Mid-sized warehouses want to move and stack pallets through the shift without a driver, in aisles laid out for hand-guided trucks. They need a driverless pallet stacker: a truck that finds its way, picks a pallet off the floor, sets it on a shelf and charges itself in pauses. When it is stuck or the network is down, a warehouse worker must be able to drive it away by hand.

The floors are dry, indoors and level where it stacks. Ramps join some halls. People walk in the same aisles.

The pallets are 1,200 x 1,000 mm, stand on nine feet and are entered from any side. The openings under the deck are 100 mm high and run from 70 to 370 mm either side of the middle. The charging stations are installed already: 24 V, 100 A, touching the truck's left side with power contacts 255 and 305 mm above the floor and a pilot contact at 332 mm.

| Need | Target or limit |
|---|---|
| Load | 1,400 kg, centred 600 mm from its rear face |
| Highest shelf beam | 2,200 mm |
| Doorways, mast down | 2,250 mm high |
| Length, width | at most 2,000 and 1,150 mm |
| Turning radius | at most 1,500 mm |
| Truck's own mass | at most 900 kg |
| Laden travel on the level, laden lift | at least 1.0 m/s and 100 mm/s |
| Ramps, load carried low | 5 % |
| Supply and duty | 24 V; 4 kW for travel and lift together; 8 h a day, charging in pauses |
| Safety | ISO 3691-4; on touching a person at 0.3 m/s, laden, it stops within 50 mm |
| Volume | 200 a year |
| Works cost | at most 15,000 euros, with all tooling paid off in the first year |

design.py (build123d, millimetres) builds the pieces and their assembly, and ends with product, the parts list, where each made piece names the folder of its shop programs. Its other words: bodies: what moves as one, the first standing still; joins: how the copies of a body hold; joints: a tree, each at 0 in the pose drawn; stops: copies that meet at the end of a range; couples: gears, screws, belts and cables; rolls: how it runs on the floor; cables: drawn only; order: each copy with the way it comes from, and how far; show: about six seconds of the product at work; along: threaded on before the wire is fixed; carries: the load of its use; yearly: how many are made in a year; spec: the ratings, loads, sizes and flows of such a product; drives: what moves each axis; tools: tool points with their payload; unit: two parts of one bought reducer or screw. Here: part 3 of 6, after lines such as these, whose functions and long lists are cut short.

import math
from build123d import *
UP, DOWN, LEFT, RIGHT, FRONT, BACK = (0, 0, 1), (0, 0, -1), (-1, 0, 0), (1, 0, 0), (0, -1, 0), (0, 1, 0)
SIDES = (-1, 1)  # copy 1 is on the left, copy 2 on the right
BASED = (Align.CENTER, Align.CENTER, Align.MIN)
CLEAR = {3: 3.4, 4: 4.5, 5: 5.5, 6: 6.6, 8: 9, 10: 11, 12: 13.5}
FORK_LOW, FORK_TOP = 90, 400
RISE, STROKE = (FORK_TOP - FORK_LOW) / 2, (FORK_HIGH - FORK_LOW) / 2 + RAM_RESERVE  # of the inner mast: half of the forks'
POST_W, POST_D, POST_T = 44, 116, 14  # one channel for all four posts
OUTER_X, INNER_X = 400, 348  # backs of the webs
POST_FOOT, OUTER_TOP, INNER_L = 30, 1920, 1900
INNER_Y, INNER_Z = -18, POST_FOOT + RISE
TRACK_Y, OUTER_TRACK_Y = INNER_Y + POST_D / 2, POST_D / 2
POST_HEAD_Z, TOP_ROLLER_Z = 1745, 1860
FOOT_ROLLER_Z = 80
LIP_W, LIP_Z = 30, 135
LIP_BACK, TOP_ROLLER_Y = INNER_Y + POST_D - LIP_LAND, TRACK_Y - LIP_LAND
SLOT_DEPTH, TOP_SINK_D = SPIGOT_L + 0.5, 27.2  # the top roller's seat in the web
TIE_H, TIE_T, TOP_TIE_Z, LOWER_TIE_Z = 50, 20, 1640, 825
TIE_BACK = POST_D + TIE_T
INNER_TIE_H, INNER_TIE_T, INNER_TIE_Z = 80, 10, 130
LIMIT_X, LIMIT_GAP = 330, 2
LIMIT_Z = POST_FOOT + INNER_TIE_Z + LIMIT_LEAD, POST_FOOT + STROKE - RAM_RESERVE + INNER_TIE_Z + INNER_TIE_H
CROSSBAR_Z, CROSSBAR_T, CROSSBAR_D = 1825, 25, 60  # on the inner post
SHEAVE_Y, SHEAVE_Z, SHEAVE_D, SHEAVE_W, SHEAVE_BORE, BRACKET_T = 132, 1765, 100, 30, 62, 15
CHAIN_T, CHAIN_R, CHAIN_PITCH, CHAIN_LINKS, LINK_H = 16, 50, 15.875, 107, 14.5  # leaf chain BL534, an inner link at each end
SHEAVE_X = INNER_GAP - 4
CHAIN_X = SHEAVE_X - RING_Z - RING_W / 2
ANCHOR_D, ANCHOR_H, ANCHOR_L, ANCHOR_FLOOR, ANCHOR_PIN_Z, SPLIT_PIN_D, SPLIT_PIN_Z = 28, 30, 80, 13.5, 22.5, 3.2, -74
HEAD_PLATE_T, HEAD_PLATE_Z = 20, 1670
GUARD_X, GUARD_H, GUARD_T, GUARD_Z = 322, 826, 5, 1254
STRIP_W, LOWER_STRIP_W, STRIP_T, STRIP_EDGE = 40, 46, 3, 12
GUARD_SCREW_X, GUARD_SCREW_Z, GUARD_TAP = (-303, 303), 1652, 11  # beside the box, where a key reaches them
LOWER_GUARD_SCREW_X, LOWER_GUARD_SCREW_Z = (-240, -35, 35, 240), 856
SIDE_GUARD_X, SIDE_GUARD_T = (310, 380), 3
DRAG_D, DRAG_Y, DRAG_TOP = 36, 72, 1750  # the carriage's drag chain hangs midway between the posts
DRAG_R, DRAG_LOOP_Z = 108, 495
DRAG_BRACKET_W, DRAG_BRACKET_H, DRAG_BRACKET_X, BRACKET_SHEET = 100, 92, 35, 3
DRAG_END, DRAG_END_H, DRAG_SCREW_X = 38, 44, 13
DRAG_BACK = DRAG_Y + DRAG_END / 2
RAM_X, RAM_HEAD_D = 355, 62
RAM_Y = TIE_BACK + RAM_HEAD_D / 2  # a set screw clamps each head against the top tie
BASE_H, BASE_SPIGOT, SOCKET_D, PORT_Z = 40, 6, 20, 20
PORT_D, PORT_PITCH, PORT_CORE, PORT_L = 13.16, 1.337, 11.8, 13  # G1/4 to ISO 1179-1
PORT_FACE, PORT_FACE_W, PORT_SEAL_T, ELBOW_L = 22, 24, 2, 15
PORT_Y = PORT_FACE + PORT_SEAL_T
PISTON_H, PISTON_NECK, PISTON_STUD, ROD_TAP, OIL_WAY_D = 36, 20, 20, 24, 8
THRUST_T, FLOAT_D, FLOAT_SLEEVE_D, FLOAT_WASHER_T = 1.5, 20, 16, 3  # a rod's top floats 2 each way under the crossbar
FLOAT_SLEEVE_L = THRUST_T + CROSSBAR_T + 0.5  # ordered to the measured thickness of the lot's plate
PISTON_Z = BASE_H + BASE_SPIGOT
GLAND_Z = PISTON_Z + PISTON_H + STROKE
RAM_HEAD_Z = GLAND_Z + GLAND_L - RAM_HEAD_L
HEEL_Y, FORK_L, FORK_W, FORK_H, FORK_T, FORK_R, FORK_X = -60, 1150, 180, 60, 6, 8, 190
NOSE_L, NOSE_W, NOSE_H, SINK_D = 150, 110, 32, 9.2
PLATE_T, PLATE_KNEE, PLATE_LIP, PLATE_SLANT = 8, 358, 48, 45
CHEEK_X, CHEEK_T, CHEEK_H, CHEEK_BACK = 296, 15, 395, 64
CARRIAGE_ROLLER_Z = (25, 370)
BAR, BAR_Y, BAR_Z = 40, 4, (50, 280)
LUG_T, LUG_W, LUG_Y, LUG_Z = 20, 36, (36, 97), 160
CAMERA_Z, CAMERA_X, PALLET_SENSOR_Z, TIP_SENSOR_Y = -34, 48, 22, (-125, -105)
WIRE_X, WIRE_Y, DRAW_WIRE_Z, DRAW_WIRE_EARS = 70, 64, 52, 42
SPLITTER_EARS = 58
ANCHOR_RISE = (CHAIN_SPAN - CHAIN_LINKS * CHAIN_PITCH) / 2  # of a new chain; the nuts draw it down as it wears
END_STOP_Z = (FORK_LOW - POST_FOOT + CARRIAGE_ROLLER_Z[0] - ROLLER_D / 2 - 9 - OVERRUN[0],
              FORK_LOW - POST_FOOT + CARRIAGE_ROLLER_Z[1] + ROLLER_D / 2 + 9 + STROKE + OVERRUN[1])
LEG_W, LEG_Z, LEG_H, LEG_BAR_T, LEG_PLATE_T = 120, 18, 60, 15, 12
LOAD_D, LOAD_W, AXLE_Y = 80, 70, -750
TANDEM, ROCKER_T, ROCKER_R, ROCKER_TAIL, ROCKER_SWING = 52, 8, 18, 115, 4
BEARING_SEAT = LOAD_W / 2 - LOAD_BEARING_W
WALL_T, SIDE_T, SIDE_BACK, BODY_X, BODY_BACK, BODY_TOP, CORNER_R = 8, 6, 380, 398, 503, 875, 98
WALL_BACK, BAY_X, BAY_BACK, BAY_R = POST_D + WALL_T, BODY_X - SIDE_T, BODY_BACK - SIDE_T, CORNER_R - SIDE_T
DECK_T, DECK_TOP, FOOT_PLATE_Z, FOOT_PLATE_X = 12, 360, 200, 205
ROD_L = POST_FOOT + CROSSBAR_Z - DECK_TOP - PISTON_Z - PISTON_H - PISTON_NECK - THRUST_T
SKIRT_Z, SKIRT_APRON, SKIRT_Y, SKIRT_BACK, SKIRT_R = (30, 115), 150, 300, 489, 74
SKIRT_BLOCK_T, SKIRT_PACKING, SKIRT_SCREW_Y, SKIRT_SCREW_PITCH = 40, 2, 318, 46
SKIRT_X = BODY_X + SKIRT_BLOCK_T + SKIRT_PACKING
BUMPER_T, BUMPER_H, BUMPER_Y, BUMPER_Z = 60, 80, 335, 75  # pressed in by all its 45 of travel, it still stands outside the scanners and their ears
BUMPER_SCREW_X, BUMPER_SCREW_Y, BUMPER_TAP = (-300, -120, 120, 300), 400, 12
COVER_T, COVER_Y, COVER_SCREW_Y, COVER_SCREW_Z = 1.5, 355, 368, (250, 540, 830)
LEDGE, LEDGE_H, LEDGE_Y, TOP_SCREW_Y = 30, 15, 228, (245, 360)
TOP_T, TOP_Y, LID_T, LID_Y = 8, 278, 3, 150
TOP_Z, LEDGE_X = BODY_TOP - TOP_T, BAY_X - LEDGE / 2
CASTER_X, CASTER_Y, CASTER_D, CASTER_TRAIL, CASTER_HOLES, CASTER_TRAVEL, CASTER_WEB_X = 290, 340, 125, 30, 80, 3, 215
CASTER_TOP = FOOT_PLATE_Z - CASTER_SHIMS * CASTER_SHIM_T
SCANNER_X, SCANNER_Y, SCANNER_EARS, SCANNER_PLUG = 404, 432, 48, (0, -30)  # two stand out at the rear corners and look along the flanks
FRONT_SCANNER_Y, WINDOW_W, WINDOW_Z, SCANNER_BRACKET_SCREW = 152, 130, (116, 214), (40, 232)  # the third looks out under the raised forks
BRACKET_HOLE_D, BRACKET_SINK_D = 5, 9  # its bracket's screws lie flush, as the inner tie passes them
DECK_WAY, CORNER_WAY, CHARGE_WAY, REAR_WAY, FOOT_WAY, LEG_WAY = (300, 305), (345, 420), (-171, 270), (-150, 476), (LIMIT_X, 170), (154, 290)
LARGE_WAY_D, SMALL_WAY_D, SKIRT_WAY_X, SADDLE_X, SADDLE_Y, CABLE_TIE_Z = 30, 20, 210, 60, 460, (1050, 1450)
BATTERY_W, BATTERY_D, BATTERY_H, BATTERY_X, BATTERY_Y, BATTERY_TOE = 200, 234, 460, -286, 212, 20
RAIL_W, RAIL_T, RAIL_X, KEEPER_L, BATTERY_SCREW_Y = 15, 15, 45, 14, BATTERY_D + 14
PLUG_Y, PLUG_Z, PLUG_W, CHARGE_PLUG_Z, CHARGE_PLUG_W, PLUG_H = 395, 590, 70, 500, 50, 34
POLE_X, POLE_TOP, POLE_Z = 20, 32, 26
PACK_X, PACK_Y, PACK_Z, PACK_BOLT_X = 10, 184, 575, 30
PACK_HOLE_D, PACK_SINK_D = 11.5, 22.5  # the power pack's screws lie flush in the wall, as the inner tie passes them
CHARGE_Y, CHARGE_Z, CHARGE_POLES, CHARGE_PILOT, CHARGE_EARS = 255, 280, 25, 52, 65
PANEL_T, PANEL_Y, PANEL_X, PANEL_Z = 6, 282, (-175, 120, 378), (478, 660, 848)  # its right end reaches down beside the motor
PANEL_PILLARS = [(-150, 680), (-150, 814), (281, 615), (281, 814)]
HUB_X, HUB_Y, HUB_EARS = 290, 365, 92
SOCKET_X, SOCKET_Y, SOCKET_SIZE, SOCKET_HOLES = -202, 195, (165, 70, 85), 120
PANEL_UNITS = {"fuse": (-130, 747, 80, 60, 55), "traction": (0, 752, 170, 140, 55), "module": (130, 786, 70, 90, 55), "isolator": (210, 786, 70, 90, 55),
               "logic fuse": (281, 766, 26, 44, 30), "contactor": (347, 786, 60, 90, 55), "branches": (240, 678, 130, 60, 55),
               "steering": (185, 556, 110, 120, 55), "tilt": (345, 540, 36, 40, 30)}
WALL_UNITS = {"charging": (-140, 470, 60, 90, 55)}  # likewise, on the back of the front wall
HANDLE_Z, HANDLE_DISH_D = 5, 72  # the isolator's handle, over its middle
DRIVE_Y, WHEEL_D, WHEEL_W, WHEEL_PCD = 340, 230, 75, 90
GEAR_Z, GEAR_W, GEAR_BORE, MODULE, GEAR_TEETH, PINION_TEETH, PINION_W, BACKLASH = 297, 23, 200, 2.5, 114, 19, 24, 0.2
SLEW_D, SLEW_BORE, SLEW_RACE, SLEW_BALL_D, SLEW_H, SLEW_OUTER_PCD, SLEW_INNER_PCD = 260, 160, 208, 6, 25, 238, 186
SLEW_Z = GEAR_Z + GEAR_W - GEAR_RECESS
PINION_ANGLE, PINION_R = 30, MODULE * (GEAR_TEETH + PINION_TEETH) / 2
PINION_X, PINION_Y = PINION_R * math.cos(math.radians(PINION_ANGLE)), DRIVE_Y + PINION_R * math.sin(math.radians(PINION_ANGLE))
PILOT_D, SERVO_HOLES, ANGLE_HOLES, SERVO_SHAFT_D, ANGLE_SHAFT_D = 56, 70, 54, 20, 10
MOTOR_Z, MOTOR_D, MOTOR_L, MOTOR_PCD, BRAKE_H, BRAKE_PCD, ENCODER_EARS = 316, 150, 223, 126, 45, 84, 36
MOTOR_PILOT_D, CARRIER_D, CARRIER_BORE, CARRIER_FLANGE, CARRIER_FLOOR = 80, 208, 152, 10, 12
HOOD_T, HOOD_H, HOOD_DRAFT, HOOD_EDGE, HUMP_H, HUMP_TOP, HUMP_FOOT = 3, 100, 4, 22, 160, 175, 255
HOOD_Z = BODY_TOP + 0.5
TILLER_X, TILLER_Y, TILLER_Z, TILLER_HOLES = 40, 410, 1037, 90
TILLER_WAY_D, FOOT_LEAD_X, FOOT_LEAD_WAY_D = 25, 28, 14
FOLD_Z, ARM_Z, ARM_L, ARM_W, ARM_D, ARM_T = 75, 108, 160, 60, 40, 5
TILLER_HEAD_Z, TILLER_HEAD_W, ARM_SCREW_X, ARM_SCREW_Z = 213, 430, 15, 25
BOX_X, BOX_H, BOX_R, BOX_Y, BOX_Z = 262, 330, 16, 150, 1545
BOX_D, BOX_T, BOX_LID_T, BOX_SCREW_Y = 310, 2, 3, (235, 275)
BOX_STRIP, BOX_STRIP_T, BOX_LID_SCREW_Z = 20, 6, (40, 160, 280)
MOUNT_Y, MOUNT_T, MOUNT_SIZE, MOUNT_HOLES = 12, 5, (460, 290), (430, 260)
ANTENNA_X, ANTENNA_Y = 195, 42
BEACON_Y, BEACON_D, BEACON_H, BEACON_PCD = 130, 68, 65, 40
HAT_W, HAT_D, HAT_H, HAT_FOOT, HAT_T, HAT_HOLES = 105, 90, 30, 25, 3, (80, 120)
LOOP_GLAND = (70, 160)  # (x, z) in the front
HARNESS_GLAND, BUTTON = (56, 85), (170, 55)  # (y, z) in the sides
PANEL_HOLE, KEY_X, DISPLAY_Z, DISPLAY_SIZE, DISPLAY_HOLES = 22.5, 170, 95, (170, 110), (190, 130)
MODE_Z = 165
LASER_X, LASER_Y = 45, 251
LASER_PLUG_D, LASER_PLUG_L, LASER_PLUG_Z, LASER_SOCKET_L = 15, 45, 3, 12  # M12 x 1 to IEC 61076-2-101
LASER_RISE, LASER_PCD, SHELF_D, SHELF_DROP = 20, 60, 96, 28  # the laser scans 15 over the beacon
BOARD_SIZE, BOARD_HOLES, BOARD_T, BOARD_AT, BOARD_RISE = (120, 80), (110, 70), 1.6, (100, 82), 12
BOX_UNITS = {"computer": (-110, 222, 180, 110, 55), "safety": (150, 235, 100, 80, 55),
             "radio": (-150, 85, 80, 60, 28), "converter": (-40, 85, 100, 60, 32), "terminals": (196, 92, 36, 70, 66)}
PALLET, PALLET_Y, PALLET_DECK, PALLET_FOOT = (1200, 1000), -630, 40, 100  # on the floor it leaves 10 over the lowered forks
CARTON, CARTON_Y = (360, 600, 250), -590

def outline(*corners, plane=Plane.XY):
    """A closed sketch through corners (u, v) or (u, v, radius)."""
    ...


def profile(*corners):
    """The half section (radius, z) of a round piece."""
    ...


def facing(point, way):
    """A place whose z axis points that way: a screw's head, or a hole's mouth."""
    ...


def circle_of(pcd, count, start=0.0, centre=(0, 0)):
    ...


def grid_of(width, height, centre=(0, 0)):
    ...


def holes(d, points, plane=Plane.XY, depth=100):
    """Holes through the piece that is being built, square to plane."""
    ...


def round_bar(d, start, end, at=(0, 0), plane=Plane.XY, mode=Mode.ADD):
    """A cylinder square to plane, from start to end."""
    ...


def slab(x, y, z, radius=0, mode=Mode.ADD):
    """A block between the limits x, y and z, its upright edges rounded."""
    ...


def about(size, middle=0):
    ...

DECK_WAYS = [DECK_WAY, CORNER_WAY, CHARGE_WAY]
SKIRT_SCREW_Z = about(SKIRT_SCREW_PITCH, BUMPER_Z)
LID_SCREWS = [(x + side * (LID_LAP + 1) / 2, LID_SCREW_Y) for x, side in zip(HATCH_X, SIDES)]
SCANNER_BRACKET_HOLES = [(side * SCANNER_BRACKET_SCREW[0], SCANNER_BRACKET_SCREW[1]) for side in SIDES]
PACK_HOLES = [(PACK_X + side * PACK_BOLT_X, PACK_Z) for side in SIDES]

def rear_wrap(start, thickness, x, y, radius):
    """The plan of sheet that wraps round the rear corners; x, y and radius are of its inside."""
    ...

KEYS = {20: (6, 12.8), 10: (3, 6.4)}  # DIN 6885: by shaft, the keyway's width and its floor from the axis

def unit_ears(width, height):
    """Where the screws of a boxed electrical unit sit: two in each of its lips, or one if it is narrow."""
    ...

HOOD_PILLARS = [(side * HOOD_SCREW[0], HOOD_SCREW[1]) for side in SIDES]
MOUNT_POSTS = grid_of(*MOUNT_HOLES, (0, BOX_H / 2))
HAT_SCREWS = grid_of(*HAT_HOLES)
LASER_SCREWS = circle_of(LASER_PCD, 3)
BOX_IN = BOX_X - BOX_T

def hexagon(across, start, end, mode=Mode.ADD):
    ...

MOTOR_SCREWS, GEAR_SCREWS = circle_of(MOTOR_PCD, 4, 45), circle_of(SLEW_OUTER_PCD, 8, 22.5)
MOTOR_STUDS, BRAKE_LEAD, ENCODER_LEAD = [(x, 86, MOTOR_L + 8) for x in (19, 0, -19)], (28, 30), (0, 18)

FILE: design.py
def make_brake_disc():
    with BuildPart() as disc:
        revolve(profile((7.5, 0), (12.5, 0), (12.5, 4.1), (33, 4.1), (33, 12.1), (12.5, 12.1), (12.5, 20), (7.5, 20)), Axis.Z)
        slab((0, 9.8), about(5), (0, 20), mode=Mode.SUBTRACT)
    return disc.part


def make_encoder_case():
    with BuildPart() as case:
        Cylinder(29, 30, align=BASED)
        slab(about(2 * ENCODER_EARS + 12), about(14), (0, 2), 5)
        round_bar(12, 28, 40, ENCODER_LEAD)
        round_bar(22.1, 0, 26, mode=Mode.SUBTRACT)
        round_bar(44.1, 12, 14.2, mode=Mode.SUBTRACT)
        holes(CLEAR[4], circle_of(2 * ENCODER_EARS, 2))
    return case.part


def make_encoder_hub():
    with BuildPart() as hub:
        revolve(profile((7.5, 1), (11, 1), (11, 12.1), (22, 12.1), (22, 14.1), (11, 14.1), (11, 24), (7.5, 24)), Axis.Z)
    return hub.part


def pinion_case(flange, spacing, d, shaft):
    """Flange and pilot of a unit that stands on the deck and turns a pinion under it."""
    slab(about(flange), about(flange), (0, 10), 8)
    round_bar(PILOT_D - 0.3, -27, 0)
    round_bar(shaft + 6.1, -27, 12, mode=Mode.SUBTRACT)
    round_bar(shaft + 16.1, -20, -9.9, mode=Mode.SUBTRACT)
    holes(CLEAR[d], grid_of(spacing, spacing), depth=10)


def make_servo_case():
    with BuildPart() as case:
        round_bar(70, 10, 90)
        slab(about(62), about(62), (90, 210), 8)
        round_bar(56, 210, 236)
        slab((25, 45), about(26), (176, 206), 3)
        pinion_case(90, SERVO_HOLES, 8, SERVO_SHAFT_D)
    return case.part


def make_angle_encoder_case():
    with BuildPart() as case:
        round_bar(58, 10, 62)
        round_bar(14, 62, 74)
        pinion_case(66, ANGLE_HOLES, 5, ANGLE_SHAFT_D)
    return case.part


def make_pinion_shaft(d, screw):
    """The keyed output shaft of such a unit."""
    foot, (key, floor) = GEAR_Z - DECK_TOP, KEYS[d]
    with BuildPart() as shaft:
        revolve(profile((0, foot + 0.5), (d / 2 - 0.5, foot + 0.5), (d / 2 - 0.01, foot + 1), (d / 2 - 0.01, foot + PINION_W), (d / 2 + 3, foot + PINION_W),
                        (d / 2 + 3, -19.95), (d / 2 + 8, -19.95), (d / 2 + 8, -9.95), (d / 2 + 3, -9.95), (d / 2 + 3, 11), (0, 11)), Axis.Z)
        slab((0, floor - 0.2), about(key - 0.03), (foot + 2, foot + PINION_W - 2))
        round_bar(screw, foot, foot + 20, mode=Mode.SUBTRACT)
    return shaft.part


# ---------------------------------------------------------------- power pack, from the middle of its valve block: bought
PACK_FACE, PACK_HALF, PACK_H, PUMP_H = WALL_BACK - PACK_Y, 66, 60, 48
TANK_W, TANK_D, TANK_H, TANK_X, FILLER, DRAIN_X = 350, 110, 170, 73, (185, 22), 188
PACK_MOTOR_SCREWS, PUMP_SCREWS, TANK_SCREWS = [(-44, 18), (44, -18)], [(-23, -18), (23, 18)], grid_of(116, 76)
OUTLET_X, OUTLET_Y, VALVE_Y = PACK_HALF + 9, RAM_Y - PACK_Y, 18
PUMP_STUDS, PUMP_COIL = [(95, 42, 30), (73, 42, 30)], (80, 38, 47)


def make_valve_block():
    with BuildPart() as block:
        slab(about(2 * PACK_HALF), (PACK_FACE, 46), about(PACK_H), 2)
        round_bar(18, -OUTLET_X, OUTLET_X, (OUTLET_Y, 0), Plane.YZ)  # an outlet G1/4 toward each ram
        round_bar(22, -80, -PACK_HALF, (VALVE_Y, 0), Plane.YZ)  # relief valve
        round_bar(20, 44, PACK_HALF, (VALVE_Y, 0), Plane.YZ, Mode.SUBTRACT)
        holes(10, row(2, 2 * PACK_BOLT_X, 0), Plane.XZ.offset(-PACK_FACE), 22)
        holes(CLEAR[6], [*PACK_MOTOR_SCREWS, *TANK_SCREWS])
        holes(11, PACK_MOTOR_SCREWS, Plane.XY.offset(-PACK_H / 2), PACK_H / 2)
        holes(11, TANK_SCREWS, Plane.XY.offset(PACK_H / 2), PACK_H / 2)
        holes(6, PUMP_SCREWS, Plane.XY.offset(-PACK_H / 2), 16)
    return block.part


def make_lowering_valve():
    """A screw-in cartridge with its coil and plug."""
    with BuildPart() as valve:
        round_bar(20, 48, PACK_HALF, (VALVE_Y, 0), Plane.YZ)
        round_bar(27, PACK_HALF, 74, (VALVE_Y, 0), Plane.YZ)
        round_bar(38, 74, 116, (VALVE_Y, 0), Plane.YZ)
        round_bar(18, 116, 124, (VALVE_Y, 0), Plane.YZ)
        slab((82, 108), (34, 56), about(26), 3)
    return valve.part


def make_gear_pump():
    with BuildPart() as pump:
        slab(about(66), about(56), (-PACK_H / 2 - PUMP_H, -PACK_H / 2), 8)
        round_bar(16, -168, -PACK_H / 2 - PUMP_H)
        round_bar(56, -188, -168)  # suction strainer
        holes(CLEAR[6], PUMP_SCREWS)
    return pump.part


def make_oil_tank():
    """Filled it holds 4.6 L; the rams take 3.1 L, and the strainer stays 20 under."""
    top, floor, back = -PACK_H / 2, -PACK_H / 2 - TANK_H, TANK_D / 2
    with BuildPart() as tank:
        slab(about(TANK_W, TANK_X), about(TANK_D), (floor, top), 28)
        fillet(tank.faces().sort_by(Axis.Z)[0].edges(), 12)
        round_bar(32, top, 245, FILLER)  # filler pipe and breather cap, under the lid
        round_bar(40, 245, 265, FILLER)
        round_bar(26, top - 16, 245, FILLER, mode=Mode.SUBTRACT)
        slab(about(TANK_W - 6, TANK_X), about(TANK_D - 6), (floor + 8, top - 16), 25, Mode.SUBTRACT)
        slab(about(70), about(60), (top - 16, top), 10, Mode.SUBTRACT)
        slab(about(46, DRAIN_X), (back - 33, back - 3), (floor + 8, floor + 48))  # a niche in its back holds the drain cock
        slab(about(40, DRAIN_X), (back - 30, back), (floor, floor + 45), mode=Mode.SUBTRACT)
        round_bar(18, 14 - back, 30 - back, (DRAIN_X, floor + 14), Plane.XZ)
        round_bar(10, 1 - back, 14 - back, (DRAIN_X, floor + 14), Plane.XZ)
        slab(about(24, DRAIN_X), about(5, back - 22), (floor + 18, floor + 32))
        holes(6, TANK_SCREWS, Plane.XY.offset(top), 13)
    return tank.part


def make_pump_motor():
    """With its contactor on the side."""
    with BuildPart() as motor:
        Cylinder(57, 170, align=BASED)
        fillet(motor.edges().sort_by(Axis.Z)[-1], 10)
        slab((50, 104), about(56), (12, 80), 4)
        for d, (x, y, z) in zip((14, 14, 8), (*PUMP_STUDS, PUMP_COIL)):
            round_bar(d, -y, 0, (x, z), Plane.XZ)
        holes(6, PACK_MOTOR_SCREWS, depth=18)
    return motor.part


def make_burst_valve():
    """G1/4 at both ends."""
    with BuildPart() as valve:
        round_bar(PORT_D, -12, 24)
        hexagon(19, 0, 14)
        holes(6, [(0, 0)])
    return valve.part


def make_hose_elbow():
    """A swivel nut on the burst valve, and a nipple that points up."""
    nut = -ELBOW_L
    with BuildPart() as elbow:
        round_bar(19, -9, -nut, plane=Plane.XZ)
        round_bar(14, 0, 24)
        round_bar(PORT_D, -nut - 11, -nut, plane=Plane.XZ, mode=Mode.SUBTRACT)
        round_bar(6, -3, -nut, plane=Plane.XZ, mode=Mode.SUBTRACT)
        round_bar(6, 0, 24, mode=Mode.SUBTRACT)
    return elbow.part


# ---------------------------------------------------------------- electrics: bought
def make_battery():
    """Origin in the middle of its lower front edge. It slides out to the rear on the rails, and is hoisted by its bar once it is clear of the hood."""
    with BuildPart() as battery:
        slab(about(BATTERY_W), (0, BATTERY_D), (0, BATTERY_H), 5)
        slab(about(2 * RAIL_X - RAIL_W - 3), (0, BATTERY_D), (-6, 0), 20)  # a keel between the rails
        slab(about(2 * RAIL_X + 26), (0, BATTERY_SCREW_Y + 10), (0, 6), 5)
        slab(about(2 * RAIL_X + RAIL_W + 6), (0, KEEPER_L + 2), (BATTERY_TOE, BATTERY_TOE + RAIL_T + 3), mode=Mode.SUBTRACT)  # for the keepers
        slab(about(100), (BATTERY_D - 10, BATTERY_D + 42), (300, 314), 10)  # handle
        slab(about(80), (BATTERY_D, BATTERY_D + 30), (300, 314), mode=Mode.SUBTRACT)
        slab(about(60), about(110, BATTERY_D / 2), (BATTERY_H - 50, BATTERY_H), 10, Mode.SUBTRACT)  # lifting pocket, and its bar
        round_bar(12, -30, 30, (BATTERY_D / 2, BATTERY_H - 8), Plane.YZ)
        for width, z in ((PLUG_W, PLUG_Z), (CHARGE_PLUG_W, CHARGE_PLUG_Z)):
            slab((BATTERY_W / 2 - 20, BATTERY_W), about(width, PLUG_Y - BATTERY_Y), about(PLUG_H, z - DECK_TOP - RAIL_T), mode=Mode.SUBTRACT)
        holes(CLEAR[8], row(2, 2 * RAIL_X, BATTERY_SCREW_Y))
    return battery.part


def make_battery_plug():
    """Its nose grips in the battery's socket; the leads leave upward."""
    with BuildPart() as plug:
        slab(about(PLUG_W + 0.05), about(PLUG_H + 0.05), (-18, 0))
        slab(about(PLUG_W + 8), about(PLUG_H + 8), (0, 46), 6)
        for side in SIDES:
            round_bar(22, -POLE_TOP, 0, (side * POLE_X, POLE_Z), Plane.XZ)
    return plug.part


def make_charging_plug():
    """Takes the leads of the contacts and of the socket at its front."""
    with BuildPart() as plug:
        slab(about(CHARGE_PLUG_W + 0.05), about(PLUG_H + 0.05), (-18, 0))
        slab(about(CHARGE_PLUG_W + 8), about(PLUG_H + 16), (0, 30), 4)
    return plug.part


def make_boxed_unit(width, height, depth, terminals, d, ribs=0):
    """A controller, contactor or the like: base with lips, case, cooling ribs, and studs and plugs on its face."""
    with BuildPart() as unit:
        slab(about(width), about(height + 28), (0, 4), 4)
        slab(about(width), about(height), (4, depth), 6)
        for x, _ in row(ribs, 10, 0):
            slab(about(4, x), about(height), (depth - 10, depth), mode=Mode.SUBTRACT)
        for place in terminals.values():
            round_bar(d, depth - 10, depth + STUD_H, place)
        holes(CLEAR[5], unit_ears(width, height))
    return unit.part


def row(count, pitch, y):
    return [((k - (count - 1) / 2) * pitch, y) for k in range(count)]


def in_row(pitch, y, *names):
    return dict(zip(names, row(len(names), pitch, y)))


def in_column(pitch, x, *names, middle=0):
    return {name: (x, middle + y) for name, (y, _) in in_row(pitch, 0, *names).items()}


# For each boxed unit: its terminals as seen from the rear, their diameter, and the count of its cooling ribs
STUD_H = 14
TERMINALS = {
    "traction": ({**in_row(22, 45, "U", "V", "W"), **in_column(22, -70, "steering", "key", "bus", "encoder", "safety", middle=12), "tiller": (-48, 56),
                  "plus": (-70, -54), "minus": (0, -50), "battery": (70, -54)}, 15, 11),
    "steering": ({"plus": (-5, -40), "minus": (35, 50), "bus": (35, 25), "safety": (15, 25), "motor": (-45, -6), "encoder": (-25, 20)}, 12, 5),
    "module": ({**in_column(22, 22, "pump", "encoder", "traction", "charging"), **in_column(22, 0, "steering", "speed", "tiller", "socket"),
                **in_column(22, -22, "hub", "brake", "contactor", "pilot")}, 10, 0),
    **{name: ({**in_row(28, -8, "out", "in"), "coil": (0, 25)}, 15, 0) for name in ("contactor", "charging")},
    "isolator": (in_row(34, -20, "out", "in"), 15, 0),
    "fuse": (in_row(56, 0, "out", "in"), 15, 0),
    "branches": ({"in": (-22, 0), "traction": (40, 20), "steering": (40, -20), "pump": (5, -20)}, 15, 0),
    "logic fuse": (in_column(22, 0, "out", "in"), 10, 0),
    "tilt": ({"bus": (0, 0)}, 12, 0),
    "computer": (in_row(22, -30, "carriage", "harness", "board", "laser", "display", "supply", "radio"), 14, 15),
    "safety": ({**in_row(18, -22, "right stop", "harness", "supply", "left stop"), **in_row(36, 10, "reset", "mode")}, 12, 0),
    "radio": (in_row(24, -12, "right antenna", "data", "left antenna"), 10, 0),
    "converter": (in_row(22, -16, "board", "in", "safety", "computer"), 12, 7),
    "terminals": (in_column(14, 0, "key", "board", "converter", "computer", "safety"), 10, 0),
}


def make_isolator():
    """Its shaft runs in a tube to a handle that lies in a dish, flush with the rear cover."""
    *_, width, height, depth = PANEL_UNITS["isolator"]
    face, at = BODY_BACK + COVER_T - PANEL_Y, (0, HANDLE_Z)
    with BuildPart() as isolator:
        add(make_boxed_unit(width, height, depth, *TERMINALS["isolator"]))
        round_bar(30, depth, face - 25, at)
        round_bar(HANDLE_DISH_D, face - 25, face, at)
        round_bar(HANDLE_DISH_D - 6, face - 22, face, at, mode=Mode.SUBTRACT)
        slab(about(12), about(56, HANDLE_Z), (face - 22, face), 4)
    return isolator.part


SPLITTER_PORTS, HUB_PORTS, PORT_TOP = row(5, 17, 0), [*row(8, 20, -12), *row(8, 20, 12)], 28


def make_splitter(ears, width, ports):
    """A junction box with M12 sockets."""
    with BuildPart() as box:
        slab(about(2 * ears + 16), about(width), (0, 4), 5)
        slab(about(2 * ears - 16), about(width), (4, PORT_TOP - 6), 4)
        for port in ports:
            round_bar(13, PORT_TOP - 6, PORT_TOP, port)
        holes(CLEAR[5], row(2, 2 * ears, 0))
    return box.part


def make_safety_scanner():
    """It hangs from z = 0; the scan plane is 55 below."""
    with BuildPart() as scanner:
        slab(about(2 * SCANNER_EARS + 16), about(24), (-5, 0), 8)
        slab(about(78), about(78), (-40, 0), 20)
        revolve(profile((0, -40), (36, -40), (30, -72), (33, -72), (33, -78), (0, -78)), Axis.Z)
        round_bar(12, 0, 8, SCANNER_PLUG)
        holes(CLEAR[5], row(2, 2 * SCANNER_EARS, 0))
    return scanner.part


def make_navigation_laser():
    with BuildPart() as laser:
        revolve(profile((0, 0), (50, 0), (50, 70, 8), (38, 70), (38, 82), (35, 82), (35, 104), (38, 104), (38, 112, 4), (0, 112)), Axis.Z)
        round_bar(LASER_PLUG_D, -LASER_PLUG_Z, 0)
        round_bar(12, -LASER_SOCKET_L, 0)
        holes(5, LASER_SCREWS, depth=14)
    return laser.part


def make_laser_plug():
    """Origin as for the laser. It is drawn up through the roof and screwed on before the laser is set down."""
    r, top, floor, tail = LASER_PLUG_D / 2, -LASER_PLUG_Z, -LASER_SOCKET_L - 1, -LASER_PLUG_Z - LASER_PLUG_L
    with BuildPart() as plug:
        revolve(profile((0, tail), (4, tail), (r - 1, tail + 12), (r - 1, top - 14), (r, top - 14), (r, top), (6, top), (6, floor), (0, floor)), Axis.Z)
    return plug.part


def make_pallet_camera():
    with BuildPart() as camera:
        slab(about(2 * CAMERA_X + 16), about(44), (0, 48), 6)
        for side in SIDES:
            round_bar(18, 0, 3, (side * 18, 0), mode=Mode.SUBTRACT)
        holes(6, row(2, 2 * CAMERA_X, 0), depth=14)
    return camera.part


def make_tip_sensor():
    """Photoelectric; it looks out of the fork's tip. Origin as for the nose."""
    with BuildPart() as sensor:
        slab(about(40), (-NOSE_L + 6, TIP_SENSOR_Y[1] + 12), (-FORK_T - 20, -FORK_T), 3)
        for side in SIDES:
            round_bar(11, NOSE_L - 6, NOSE_L - 4, (side * 9, -FORK_T - 11), Plane.XZ)
        holes(4, [(0, y) for y in TIP_SENSOR_Y], depth=FORK_T + 12)
    return sensor.part


def make_barrel_sensor(d, length):
    """A threaded barrel; z = 0 is its sensing face."""
    with BuildPart() as sensor:
        round_bar(d, 0, length)
        hexagon(d - 3, length, length + 5)
    return sensor.part


def make_draw_wire():
    with BuildPart() as unit:
        slab(about(2 * DRAW_WIRE_EARS + 16), about(30), (0, 4), 5)
        slab(about(66), about(60), (0, 64), 8)
        round_bar(10, -34, -30, (0, POST_D - WIRE_Y), Plane.XZ)
        holes(CLEAR[5], row(2, 2 * DRAW_WIRE_EARS, 0))
    return unit.part


def make_wire_eye():
    with BuildPart() as eye:
        round_bar(6, -10, 0)
        hexagon(10, 0, 14)
        round_bar(12, -2, 2, (0, WIRE_Y - BAR_Y - BAR - 1), Plane.XZ)
        holes(5, [(0, WIRE_Y - BAR_Y - BAR)], Plane.XZ)
    return eye.part


def make_drag_chain_end():
    """The end bracket that holds the drag chain."""
    with BuildPart() as end:
        slab(about(DRAG_END), about(DRAG_END_H), (0, DRAG_END), 3)
        slab(about(16), about(DRAG_END_H), (8, 26), mode=Mode.SUBTRACT)  # the cable's way: through, or out at a side
        slab(about(DRAG_END), (5, DRAG_END_H), (8, 26), mode=Mode.SUBTRACT)
        holes(CLEAR[5], row(2, 2 * DRAG_SCREW_X, 0))
        holes(10, row(2, 2 * DRAG_SCREW_X, 0), Plane.XY.offset(DRAG_END), 8)
    return end.part


def make_charging_contacts():
    """Two power strips, and over them a narrow pilot strip."""
    with BuildPart() as block:
        slab(about(2 * CHARGE_EARS + 24), (-CHARGE_PILOT - 12, 48), (0, 11), 8)
        for y, width, d in (*[(side * CHARGE_POLES, 26, 16) for side in SIDES], (-CHARGE_PILOT, 8, 8)):
            slab(about(104), about(width, y), (11, 14), 3)
            round_bar(d, -14, 0, (0, y))
        holes(CLEAR[6], row(2, 2 * CHARGE_EARS, 0))
    return block.part


def make_socket_box():
    """Stands on the top plate and takes the charger's plug."""
    width, depth, high = SOCKET_SIZE
    with BuildPart() as box:
        slab(about(width), about(depth), (0, high), 10)
        fillet(box.faces().sort_by(Axis.Z)[-1].edges(), 8)
        slab(about(84), about(40), (high - 12, high), 4, Mode.SUBTRACT)
        round_bar(LARGE_WAY_D - 0.6, -TOP_T - 3, 0, (CHARGE_WAY[0] - SOCKET_X, 0))  # a collar leads its cables through the plate
        holes(5, row(2, SOCKET_HOLES, 0), depth=11)
    return box.part


BUMPER_SEATS = [*[facing((x, SKIRT_BACK + SIDE_T, 0), FRONT) for x in BUMPER_SCREW_X],
                *[facing((side * (SKIRT_X + SIDE_T), BUMPER_SCREW_Y, 0), (-side, 0, 0)) for side in SIDES]]


def make_bumper():
    """Its rail is screwed on from inside the skirt."""
    with BuildPart() as bumper:
        extrude(rear_wrap(BUMPER_Y, BUMPER_T, SKIRT_X + SIDE_T, SKIRT_BACK + SIDE_T, SKIRT_R + SIDE_T), amount=BUMPER_H / 2, both=True)
        with Locations(*BUMPER_SEATS):
            Hole(3, BUMPER_TAP)
    return bumper.part


def make_marker_lamp():
    with BuildPart() as lamp:
        revolve(profile((0, -10), (6, -10), (6, 0), (16, 0), (16, 18, 13), (0, 18)), Axis.Z)
    return lamp.part


def make_antenna():
    with BuildPart() as antenna:
        revolve(profile((0, -12), (6, -12), (6, 0), (25, 0), (25, 9, 3), (9, 20, 10), (3, 46, 2), (0, 46)), Axis.Z)
    return antenna.part


def make_beacon_base():
    with BuildPart() as base:
        revolve(profile((0, 0), (BEACON_D / 2 - 4, 0), (BEACON_D / 2 - 4, 9), (BEACON_D / 2 - 8, 9), (BEACON_D / 2 - 8, 14), (12, 14), (12, 40), (0, 40)), Axis.Z)
        round_bar(11, -8, 0)
        holes(5, circle_of(BEACON_PCD, 3, 90), depth=12)
    return base.part


def make_beacon_lens():
    r = BEACON_D / 2
    with BuildPart() as lens:
        revolve(profile((r - 7, 9), (r - 4, 9), (r, 18, 10), (r, BEACON_H - 14), (r - 3, BEACON_H - 14), (r - 3, 19, 8)), Axis.Z)
    return lens.part

def make_beacon_cap():
    with BuildPart() as cap:
        revolve(profile((0, BEACON_H - 14), (BEACON_D / 2, BEACON_H - 14), (BEACON_D / 2, BEACON_H, 4), (0, BEACON_H)), Axis.Z)
    return cap.part


def make_panel_device(*head):
    """Buttons, key switches and sounder: a barrel M22 under a head of that half section."""
    with BuildPart() as device:
        revolve(profile((0, -36), (9, -36), (9, -20), (11, -20), (11, 0), *head), Axis.Z)
    return device.part


def make_display():
    with BuildPart() as display:
        slab(about(DISPLAY_HOLES[0] + 16), about(DISPLAY_HOLES[1] + 16), (0, 6), 8)
        slab(about(DISPLAY_SIZE[0]), about(DISPLAY_SIZE[1]), (-32, 0), 2)
        slab(about(154), about(88), (5, 6), mode=Mode.SUBTRACT)
        holes(CLEAR[5], grid_of(*DISPLAY_HOLES))
    return display.part


# ---------------------------------------------------------------- tiller: bought foot and head, from the top of the pillars
def make_tiller_base():
    with BuildPart() as base:
        slab(about(TILLER_HOLES + 24), about(TILLER_HOLES + 24), (0, 8), 12)
        round_bar(84, 8, 30)
        round_bar(10, -12, 0, (FOOT_LEAD_X, 0))  # the plug of its angle sensor and position switch
        holes(36.1, [(0, 0)])
        round_bar(50.1, 9.95, 16.05, mode=Mode.SUBTRACT)
        with BuildSketch(Plane.XY.offset(23)):  # the track of the swivel's stop pin
            SlotArc(Edge.make_three_point_arc((-32, 0), (0, -32), (32, 0)), 8.1)
        extrude(amount=7, mode=Mode.SUBTRACT)
        holes(CLEAR[8], grid_of(TILLER_HOLES, TILLER_HOLES))
    return base.part


def make_tiller_yoke():
    with BuildPart() as yoke:
        extrude(outline((-32, 30.05), (32, 30.05), (32, FOLD_Z + 28, 26), (-32, FOLD_Z + 28, 8), plane=Plane.YZ), amount=40, both=True)
        extrude(outline((-24, 44), (60, 44), (60, FOLD_Z + 40), (-24, FOLD_Z + 40), plane=Plane.YZ), amount=28.05, both=True, mode=Mode.SUBTRACT)
        with Locations(Pos(0, 0, FOLD_Z) * Rot(-80, 0, 0) * Pos(0, 34, 15)):  # stops the knuckle when it is folded down
            Box(60, 20, 24)
        revolve(profile((0, 2), (18, 2), (18, 10), (25, 10), (25, 16), (18, 16), (18, 31), (0, 31)), Axis.Z)
        round_bar(8, 24, 31, (0, -32))
        for side in SIDES:
            round_bar(20, *sorted((side * 14, side * 42)), (0, FOLD_Z), Plane.YZ)
        holes(16, [(0, 0)], depth=46)
    return yoke.part


def make_tiller_knuckle():
    with BuildPart() as knuckle:
        extrude(outline((-24, FOLD_Z - 24, 23), (24, FOLD_Z - 24, 23), (24, ARM_Z), (-24, ARM_Z), plane=Plane.YZ), amount=28, both=True)
        slab(about(ARM_W - 2 * ARM_T - 0.4), about(ARM_D - 2 * ARM_T - 0.4), (ARM_Z, ARM_Z + 45), ARM_T)
        holes(20.1, [(0, FOLD_Z)], Plane.YZ)
        holes(16, [(0, 0)], depth=200)
        slab(about(16), (0, 30), (FOLD_Z - 30, FOLD_Z + 14), mode=Mode.SUBTRACT)  # the cable's way as it folds
        holes(6, [(side * ARM_SCREW_X, ARM_Z + ARM_SCREW_Z) for side in SIDES], Plane.XZ)
    return knuckle.part


def make_tiller_head():
    """A body with the butterfly switches, and a loop grip on each side."""
    tip, seat = TILLER_HEAD_W / 2 - 15, ARM_Z + ARM_L - TILLER_HEAD_Z
    with BuildPart() as grip:
        with BuildLine(Plane.XZ) as path:
            FilletPolyline((30, 168), (125, 160), (tip + 12, 108), (150, 48), (30, 14), radius=36)
        with BuildSketch(Plane(origin=path.line @ 0, z_dir=path.line % 0)):
            Circle(15)
        sweep()
        extrude(outline((30, 10), (150, 44), (176, 74), (120, 84, 30), (30, 110), plane=Plane.XZ), amount=11, both=True)
        round_bar(52, 66, 96, (0, 163), Plane.YZ)
    with BuildPart() as head:
        for z, width, depth, radius in ((0, 84, 64, 12), (50, 112, 76, 20), (110, 150, 98, 30), (165, 150, 100, 34), (186, 116, 70, 28)):
            with BuildSketch(Plane.XY.offset(z)):
                with Locations((0, (depth - 64) / 2)):
                    RectangleRounded(width, depth, radius)
        loft()
        add(grip.part)
        mirror(grip.part, about=Plane.YZ)
        slab(about(ARM_W + 0.4), about(ARM_D + 0.4), (-10, seat), 6, Mode.SUBTRACT)
        holes(CLEAR[5], [(side * ARM_SCREW_X, seat - ARM_SCREW_Z) for side in SIDES], Plane.XZ.offset(ARM_D / 2), 10)
        holes(13, [(side * ARM_SCREW_X, seat - ARM_SCREW_Z) for side in SIDES], Plane.XZ.offset(ARM_D / 2 + 25), 20)
        slab(about(84), (46, 80), (140, 190), 6, Mode.SUBTRACT)
    return head.part


def make_belly_button():
    with BuildPart() as button:
        slab(about(83), (46, 76), (140, 184), 6)
        fillet(button.faces().sort_by(Axis.Z)[-1].edges(), 5)
    return button.part


# ---------------------------------------------------------------- the load
def make_pallet():
    """Nine hollow feet under a deck of diamond lattice; z = 0 lies on the forks."""
    feet = [(x, y, 135 if x == 0 else 180) for x in (-485, 0, 485) for y in (-425, 0, 425)]
    lattice = [(45 * i, 45 * j) for i in range(-11, 12) for j in range(-9, 10) if (i + j) % 2 == 0 and
               all(abs(45 * i - x) > width / 2 + 25 or abs(45 * j - y) > 85 for x, y, width in feet)]
    with BuildPart() as pallet:
        with BuildSketch():
            RectangleRounded(*PALLET, 15)
            with Locations(*lattice):
                Rectangle(46, 46, rotation=45, mode=Mode.SUBTRACT)
        extrude(amount=PALLET_DECK)
        with BuildSketch() as roots:
            for x, y, width in feet:
                with Locations((x, y)):
                    RectangleRounded(width, 110, 18)
        extrude(roots.sketch, amount=-PALLET_FOOT, taper=6)
        with BuildSketch(Plane.XY.offset(PALLET_DECK)) as mouths:
            for x, y, width in feet:
                with Locations((x, y)):
                    RectangleRounded(width - 4, 106, 18)
        extrude(mouths.sketch, amount=4 - PALLET_DECK - PALLET_FOOT, taper=6, mode=Mode.SUBTRACT)
    return pallet.part


def make_carton():
    with BuildPart() as carton:
        Box(*CARTON, align=BASED)
        fillet(carton.edges(), 4)
        slab(about(3), about(2 * CARTON[1]), (CARTON[2] - 2, CARTON[2]), mode=Mode.SUBTRACT)  # the seam between its flaps
    return carton.part


# ---------------------------------------------------------------- where the copies stand
def across(side):
    return side, 0, 0


def upright(x, y, z):
    """On a wall that faces the rear, with the piece's y upward."""
    return facing((x, y, z), BACK) * Rot(0, 0, 180)


def copies(piece, places):
    return [place * piece for place in places]


def on(place, points, z=0.0, way=UP):
    """Places at those points of another place."""
    return [place * facing((*point, z), way) for point in points]


def lifted(places, z):
    return [place * Pos(0, 0, z) for place in places]


FLIP, FLOOR = Rot(0, 180, 0), Location()
CARRIAGE, DRIVE, BOX, TILLER = Pos(0, 0, FORK_TOP), Pos(0, DRIVE_Y, 0), Pos(0, BOX_Y, BOX_Z), Pos(TILLER_X, TILLER_Y, TILLER_Z)
MOTOR = DRIVE * Pos(0, 0, MOTOR_Z)
BRAKE = MOTOR * Pos(0, 0, MOTOR_L)
ENCODER = BRAKE * Pos(0, 0, BRAKE_H)
HUB = facing((0, DRIVE_Y, WHEEL_D / 2), RIGHT)
SERVO, ANGLE_ENCODER = (Pos(side * PINION_X, PINION_Y, DECK_TOP) for side in (1, -1))
SERVO_SHAFT, ANGLE_SHAFT = SERVO * Rot(0, 0, 180 + PINION_ANGLE), ANGLE_ENCODER * Rot(0, 0, -PINION_ANGLE)
PINION_DROP = Pos(0, 0, GEAR_Z - DECK_TOP)
PACK = Pos(PACK_X, PACK_Y, PACK_Z)
RAMS = [Pos(side * RAM_X, RAM_Y, DECK_TOP) * Rot(0, 0, 90 * side) for side in SIDES]  # their ports face each other
RAM_HEADS = [Pos(side * RAM_X, RAM_Y, DECK_TOP + RAM_HEAD_Z) for side in SIDES]  # their breathers face the rear
GLANDS, PISTONS = lifted(RAMS, GLAND_Z), lifted(RAMS, PISTON_Z + RISE)
ROD_TOPS = lifted(PISTONS, PISTON_H + PISTON_NECK + ROD_L)
PORTS, ELBOWS = [ram * upright(0, PORT_Y, PORT_Z) for ram in RAMS], [ram * Pos(0, PORT_Y + 14 + ELBOW_L, PORT_Z) for ram in RAMS]
CASTERS = [Pos(side * CASTER_X, CASTER_Y, 0) for side in SIDES]
SCANNERS = [*[Pos(side * SCANNER_X, SCANNER_Y, FOOT_PLATE_Z) * Rot(0, 0, -45 * side) for side in SIDES], Pos(0, FRONT_SCANNER_Y, FOOT_PLATE_Z) * Rot(0, 0, 180)]
ROCKERS = [facing((side * FORK_X, AXLE_Y, LOAD_D / 2), RIGHT) for side in SIDES]
LOAD_AXLES = [rocker * Pos(end * TANDEM, 0, 0) for rocker in ROCKERS for end in SIDES]
LOAD_BEARINGS = [axle * Pos(0, 0, z) for axle in LOAD_AXLES for z in (-LOAD_W / 2, BEARING_SEAT)]
LIPS = [Pos(side * (INNER_X + LIP_W / 2), LIP_BACK - POST_T / 2, INNER_Z + (LIP_Z + INNER_L) / 2) * turn for side, turn in zip(SIDES, (FLIP, FLOOR))]
# Stubs 1 to 4 are on the carriage, 5 and 6 at the inner mast's foot, 7 and 8 atop the outer posts; 9 and 10 carry the sheaves
STUBS = [*[facing((side * CHEEK_X, TRACK_Y, FORK_TOP + z), across(side)) for z in CARRIAGE_ROLLER_Z for side in SIDES],
         *[facing((side * INNER_X, OUTER_TRACK_Y, INNER_Z + FOOT_ROLLER_Z), across(side)) for side in SIDES],
         *[facing((side * (OUTER_X - POST_T), TOP_ROLLER_Y, TOP_ROLLER_Z), across(-side)) for side in SIDES],
         *[facing((side * SHEAVE_X, SHEAVE_Y, INNER_Z + SHEAVE_Z), across(-side)) for side in SIDES]]
# Anchors 1 and 2 stand on the head plates, 3 and 4 on the carriage's lugs
ANCHOR_SEATS = [Pos(side * CHAIN_X, y, z) for y, z in ((SHEAVE_Y + CHAIN_R, HEAD_PLATE_Z + HEAD_PLATE_T), (SHEAVE_Y - CHAIN_R, FORK_TOP + LUG_Z + LUG_T))
                for side in SIDES]
CHAIN_PINS, SPLIT_PINS = ([seat * facing((0, 0, ANCHOR_RISE + z), RIGHT) for seat in ANCHOR_SEATS] for z in (ANCHOR_PIN_Z, SPLIT_PIN_Z))
CHAIN_ENDS = lifted(ANCHOR_SEATS, ANCHOR_RISE + ANCHOR_PIN_Z)
NOSES = [CARRIAGE * Pos(side * FORK_X, HEEL_Y - FORK_L + NOSE_L, 0) for side in SIDES]
UPPER_BAR_Z = FORK_TOP + BAR_Z[1] + BAR / 2
DRAG_ENDS = [facing((0, DRAG_BACK, DRAG_TOP), FRONT), upright(-2 * DRAG_R, BAR_Y + BAR, UPPER_BAR_Z)]
SPLITTER, SENSOR_HUB = Pos(0, BAR_Y + BAR / 2, UPPER_BAR_Z + BAR / 2), Pos(HUB_X, HUB_Y, DECK_TOP)
WIRE_EYE, DRAW_WIRE = facing((WIRE_X, BAR_Y + BAR, FORK_TOP + BAR_Z[0] + BAR / 2), BACK), facing((WIRE_X, POST_D, DRAW_WIRE_Z), FRONT)
LIMITS = [facing((LIMIT_X, INNER_Y + POST_D + INNER_TIE_T + LIMIT_GAP, z), BACK) for z in LIMIT_Z]
LIMIT_NUTS = [*[facing((LIMIT_X, POST_D, z), FRONT) for z in LIMIT_Z], facing((LIMIT_X, POST_D + SIDE_GUARD_T, LIMIT_Z[1]), BACK)]
CAMERA = upright(0, HEEL_Y + PLATE_T, FORK_TOP + CAMERA_Z)
CHARGER, SOCKET_BOX = facing((-BODY_X, CHARGE_Y, CHARGE_Z), LEFT), Pos(SOCKET_X, SOCKET_Y, BODY_TOP)
BATTERY = Pos(BATTERY_X, BATTERY_Y, DECK_TOP + RAIL_T)
PLUG, CHARGE_PLUG = (facing((BATTERY_X + BATTERY_W / 2, PLUG_Y, z), RIGHT) for z in (PLUG_Z, CHARGE_PLUG_Z))
UNITS = {**{name: upright(x, PANEL_Y, z) for name, (x, z, *_) in PANEL_UNITS.items()},
         **{name: upright(x, WALL_BACK, z) for name, (x, z, *_) in WALL_UNITS.items()},
         **{name: upright(x, BOX_Y + MOUNT_Y + MOUNT_T, BOX_Z + z) for name, (x, z, *_) in BOX_UNITS.items()}}
UNIT_SIZES = {name: sizes[-3:] for name, sizes in {**PANEL_UNITS, **WALL_UNITS, **BOX_UNITS}.items()}
BOARD = upright(BOARD_AT[0], BOX_Y + MOUNT_Y + BOARD_RISE, BOX_Z + BOARD_AT[1])
LID_FACE = BOX_Y + BOX_D
HAT = BOX * Pos(0, BEACON_Y, BOX_H)
BEACON, SHELF = HAT * Pos(0, 0, HAT_H), BOX * Pos(0, LASER_Y, BOX_H - BOX_T)
LASER, DISPLAY = BOX * Pos(LASER_X, LASER_Y, BOX_H + LASER_RISE), upright(0, LID_FACE, BOX_Z + DISPLAY_Z)
ANTENNAS = [BOX * Pos(side * ANTENNA_X, ANTENNA_Y, BOX_H) for side in SIDES]
BUTTONS = [BOX * facing((side * BOX_X, *BUTTON), across(side)) for side in SIDES]
LID_DEVICES = [upright(side * KEY_X, LID_FACE, BOX_Z + z) for z in (DISPLAY_Z, MODE_Z) for side in SIDES]
KEY_SWITCH, SOUNDER, MODE_SWITCH, RESET_BUTTON = LID_DEVICES
KEY_HEAD = (15, 0), (15, 12, 3), (5, 12), (5, 16), (0, 16)
BOX_GLANDS = [BOX * facing((LOOP_GLAND[0], 0, LOOP_GLAND[1]), FRONT), BOX * facing((BOX_X, *HARNESS_GLAND), RIGHT)]
TILLER_HEAD = TILLER * Pos(0, 0, TILLER_HEAD_Z)
GUARD_BACK = TIE_BACK + GUARD_T
LARGE_BUSHES = [*on(FLOOR, DECK_WAYS, DECK_TOP), Pos(TILLER_X, TILLER_Y, BODY_TOP), LASER * Pos(0, 0, -LASER_RISE)]
SMALL_BUSHES = [Pos(*FOOT_WAY, FOOT_PLATE_Z + DECK_T), *[facing((FORK_X + side * LEG_W / 2, *LEG_WAY), across(side)) for side in SIDES],
                Pos(*REAR_WAY, DECK_TOP)]
SADDLES = on(FLOOR, row(2, 2 * SADDLE_X, SADDLE_Y), DECK_TOP)
SLEEVES = on(FLOOR, HOOD_PILLARS, HOOD_Z + HOOD_H - HOOD_T)


def unit_screws(names):
    return [place for name in names for place in on(UNITS[name], unit_ears(*UNIT_SIZES[name][:2]), 4)]


# Every screw: its standard, diameter, length and places
SCREWS = {
    "Caster screw": ("ISO4762", 10, 25, [place for caster in CASTERS for place in on(caster, grid_of(CASTER_HOLES, CASTER_HOLES), CASTER_TOP - 8, DOWN)]),
    "Scanner screw": ("ISO4762", 5, 16, [place for scanner in SCANNERS for place in on(scanner, row(2, 2 * SCANNER_EARS, 0), -5, DOWN)]),
    "Scanner bracket screw": ("ISO10642", 4, 10, [facing((x, POST_D - BRACKET_SHEET + (BRACKET_SINK_D - 2.24 * 4) / 2, z), FRONT) for x, z in SCANNER_BRACKET_HOLES]),
    "Skirt screw": ("ISO7380", 10, 25, [facing((side * (SKIRT_X + SIDE_T), SKIRT_SCREW_Y, z), across(side)) for side in SIDES for z in SKIRT_SCREW_Z]),
    "Wheel bolt": ("ISO4017", 10, 25, on(HUB, circle_of(WHEEL_PCD, 5), 10)),
    "Ring gear screw": ("ISO4762", 10, 45, on(DRIVE, GEAR_SCREWS, SLEW_Z + SLEW_H - 11)),
    "Slewing ring screw": ("ISO4762", 10, 45, on(DRIVE, circle_of(SLEW_INNER_PCD, 8, 22.5), DECK_TOP + CARRIER_FLANGE)),
    "Motor screw": ("ISO4762", 8, 20, on(MOTOR, MOTOR_SCREWS, 12)),
    "Brake screw": ("ISO4762", 5, 55, on(BRAKE, circle_of(BRAKE_PCD, 3, 90), BRAKE_H)),
    "Encoder screw": ("ISO4762", 4, 10, on(ENCODER, circle_of(2 * ENCODER_EARS, 2), 2)),
    "Servo screw": ("ISO4762", 8, 20, on(SERVO, grid_of(SERVO_HOLES, SERVO_HOLES), 10)),
    "Angle encoder screw": ("ISO4762", 5, 20, on(ANGLE_ENCODER, grid_of(ANGLE_HOLES, ANGLE_HOLES), 10)),
    "Steering pinion screw": ("ISO4762", 8, 16, on(SERVO_SHAFT * PINION_DROP, [(0, 0)], -2, DOWN)),
    "Sensor pinion screw": ("ISO4762", 5, 16, on(ANGLE_SHAFT * PINION_DROP, [(0, 0)], -1.2, DOWN)),
    "Pump motor screw": ("ISO4762", 6, 45, on(PACK, PACK_MOTOR_SCREWS, 0, DOWN)),
    "Pump screw": ("ISO4762", 6, 60, on(PACK, PUMP_SCREWS, -PACK_H / 2 - PUMP_H, DOWN)),
    "Tank screw": ("ISO4762", 6, 40, on(PACK, TANK_SCREWS, 0)),
    "Ram clamp screw": ("ISO4026", 8, 20, [facing((side * RAM_X, RAM_Y + RAM_HEAD_D / 2 + 20, HEAD_PLATE_Z + HEAD_PLATE_T / 2), BACK) for side in SIDES]),
    "Rod screw": ("ISO4762", 12, 50, lifted(ROD_TOPS, FLOAT_SLEEVE_L + FLOAT_WASHER_T)),
    "End stop screw": ("ISO4762", 12, 12, [facing((side * (INNER_X - POST_T), TRACK_Y, INNER_Z + z), across(-side)) for z in END_STOP_Z for side in SIDES]),
    "Top roller bolt": ("ISO10642", 12, 30, [facing((side * (OUTER_X - (TOP_SINK_D - 2.24 * 12) / 2), TOP_ROLLER_Y, TOP_ROLLER_Z), across(side)) for side in SIDES]),
    "Lifting point bolt": ("ISO4017", 12, 25, [Pos(0, INNER_Y + CROSSBAR_D / 2, INNER_Z + CROSSBAR_Z + CROSSBAR_T)]),
    "Tip sensor screw": ("ISO10642", 4, 16, [place for nose in NOSES for place in on(nose, [(0, y) for y in TIP_SENSOR_Y], -0.12)]),
    "Camera screw": ("ISO7380", 6, 16, on(CAMERA, row(2, 2 * CAMERA_X, 0), -PLATE_T, DOWN)),
    "Splitter screw": ("ISO4762", 5, 16, [*on(SPLITTER, row(2, 2 * SPLITTER_EARS, 0), 4), *on(SENSOR_HUB, row(2, 2 * HUB_EARS, 0), 4)]),
    "Drag chain screw": ("ISO4762", 5, 40, [place for end in DRAG_ENDS for place in on(end, row(2, 2 * DRAG_SCREW_X, 0), DRAG_END - 8)]),
    "Drag bracket screw": ("ISO7380", 6, 12, on(FLOOR, row(2, 2 * DRAG_BRACKET_X, POST_D + TIE_T / 2), TOP_TIE_Z + TIE_H + BRACKET_SHEET)),
    "Draw-wire screw": ("ISO4762", 5, 12, on(DRAW_WIRE, row(2, 2 * DRAW_WIRE_EARS, 0), 4)),
    "Battery screw": ("ISO4762", 8, 20, on(BATTERY, row(2, 2 * RAIL_X, BATTERY_SCREW_Y), 6)),
    "Power pack screw": ("ISO10642", 10, 25, [facing((x, POST_D + (PACK_SINK_D - 2.24 * 10) / 2, z), FRONT) for x, z in PACK_HOLES]),
    "Contact screw": ("ISO7380", 6, 20, on(CHARGER, row(2, 2 * CHARGE_EARS, 0), 11)),
    "Saddle screw": ("ISO4762", 5, 16, lifted(SADDLES, 4)),
    "Panel unit screw": ("ISO7380", 5, 10, unit_screws(PANEL_UNITS)),
    "Charging contactor screw": ("ISO7380", 5, 10, unit_screws(WALL_UNITS)),
    "Panel screw": ("ISO7380", 8, 20, [facing((x, PANEL_Y, z), BACK) for x, z in PANEL_PILLARS]),
    "Guard screw": ("ISO7380", 6, 16, [facing((x, GUARD_BACK + STRIP_T, GUARD_SCREW_Z), BACK) for x in GUARD_SCREW_X]),
    "Lower guard screw": ("ISO7380", 6, 25, [facing((x, GUARD_BACK + STRIP_T, LOWER_GUARD_SCREW_Z), BACK) for x in LOWER_GUARD_SCREW_X]),
    "Box unit screw": ("ISO7380", 5, 10, unit_screws(BOX_UNITS)),
    "Board screw": ("ISO4762", 3, 8, on(BOARD, grid_of(*BOARD_HOLES), BOARD_T)),
    "Mounting plate screw": ("ISO7380", 5, 12, [BOX * facing((x, MOUNT_Y + MOUNT_T, z), BACK) for x, z in MOUNT_POSTS]),
    "Box screw": ("ISO4762", 8, 20, [facing((side * BOX_IN, y, HEAD_PLATE_Z + HEAD_PLATE_T / 2), across(-side)) for side in SIDES for y in BOX_SCREW_Y]),
    "Beacon screw": ("ISO7380", 5, 12, on(BEACON, circle_of(BEACON_PCD, 3, 90), -HAT_T, DOWN)),
    "Beacon stand screw": ("ISO7380", 4, 12, on(HAT, HAT_SCREWS, HAT_T)),
    "Display screw": ("ISO7380", 5, 16, on(DISPLAY, grid_of(*DISPLAY_HOLES), 6)),
    "Laser screw": ("ISO4762", 5, 35, on(LASER, LASER_SCREWS, -LASER_RISE - BOX_T - BRACKET_SHEET, DOWN)),
    "Box lid screw": ("ISO7380", 5, 12, [BOX * facing((side * (BOX_IN - BOX_STRIP / 2), BOX_D, z), BACK) for side in SIDES for z in BOX_LID_SCREW_Z]),
    "Socket box screw": ("ISO7380", 5, 16, on(SOCKET_BOX, row(2, SOCKET_HOLES, 0), -TOP_T, DOWN)),
    "Pump lid screw": ("ISO7380", 6, 12, on(FLOOR, LID_SCREWS, BODY_TOP + LID_T)),
    "Top plate screw": ("ISO4762", 8, 20, [Pos(side * LEDGE_X, y, BODY_TOP) for side in SIDES for y in TOP_SCREW_Y]),
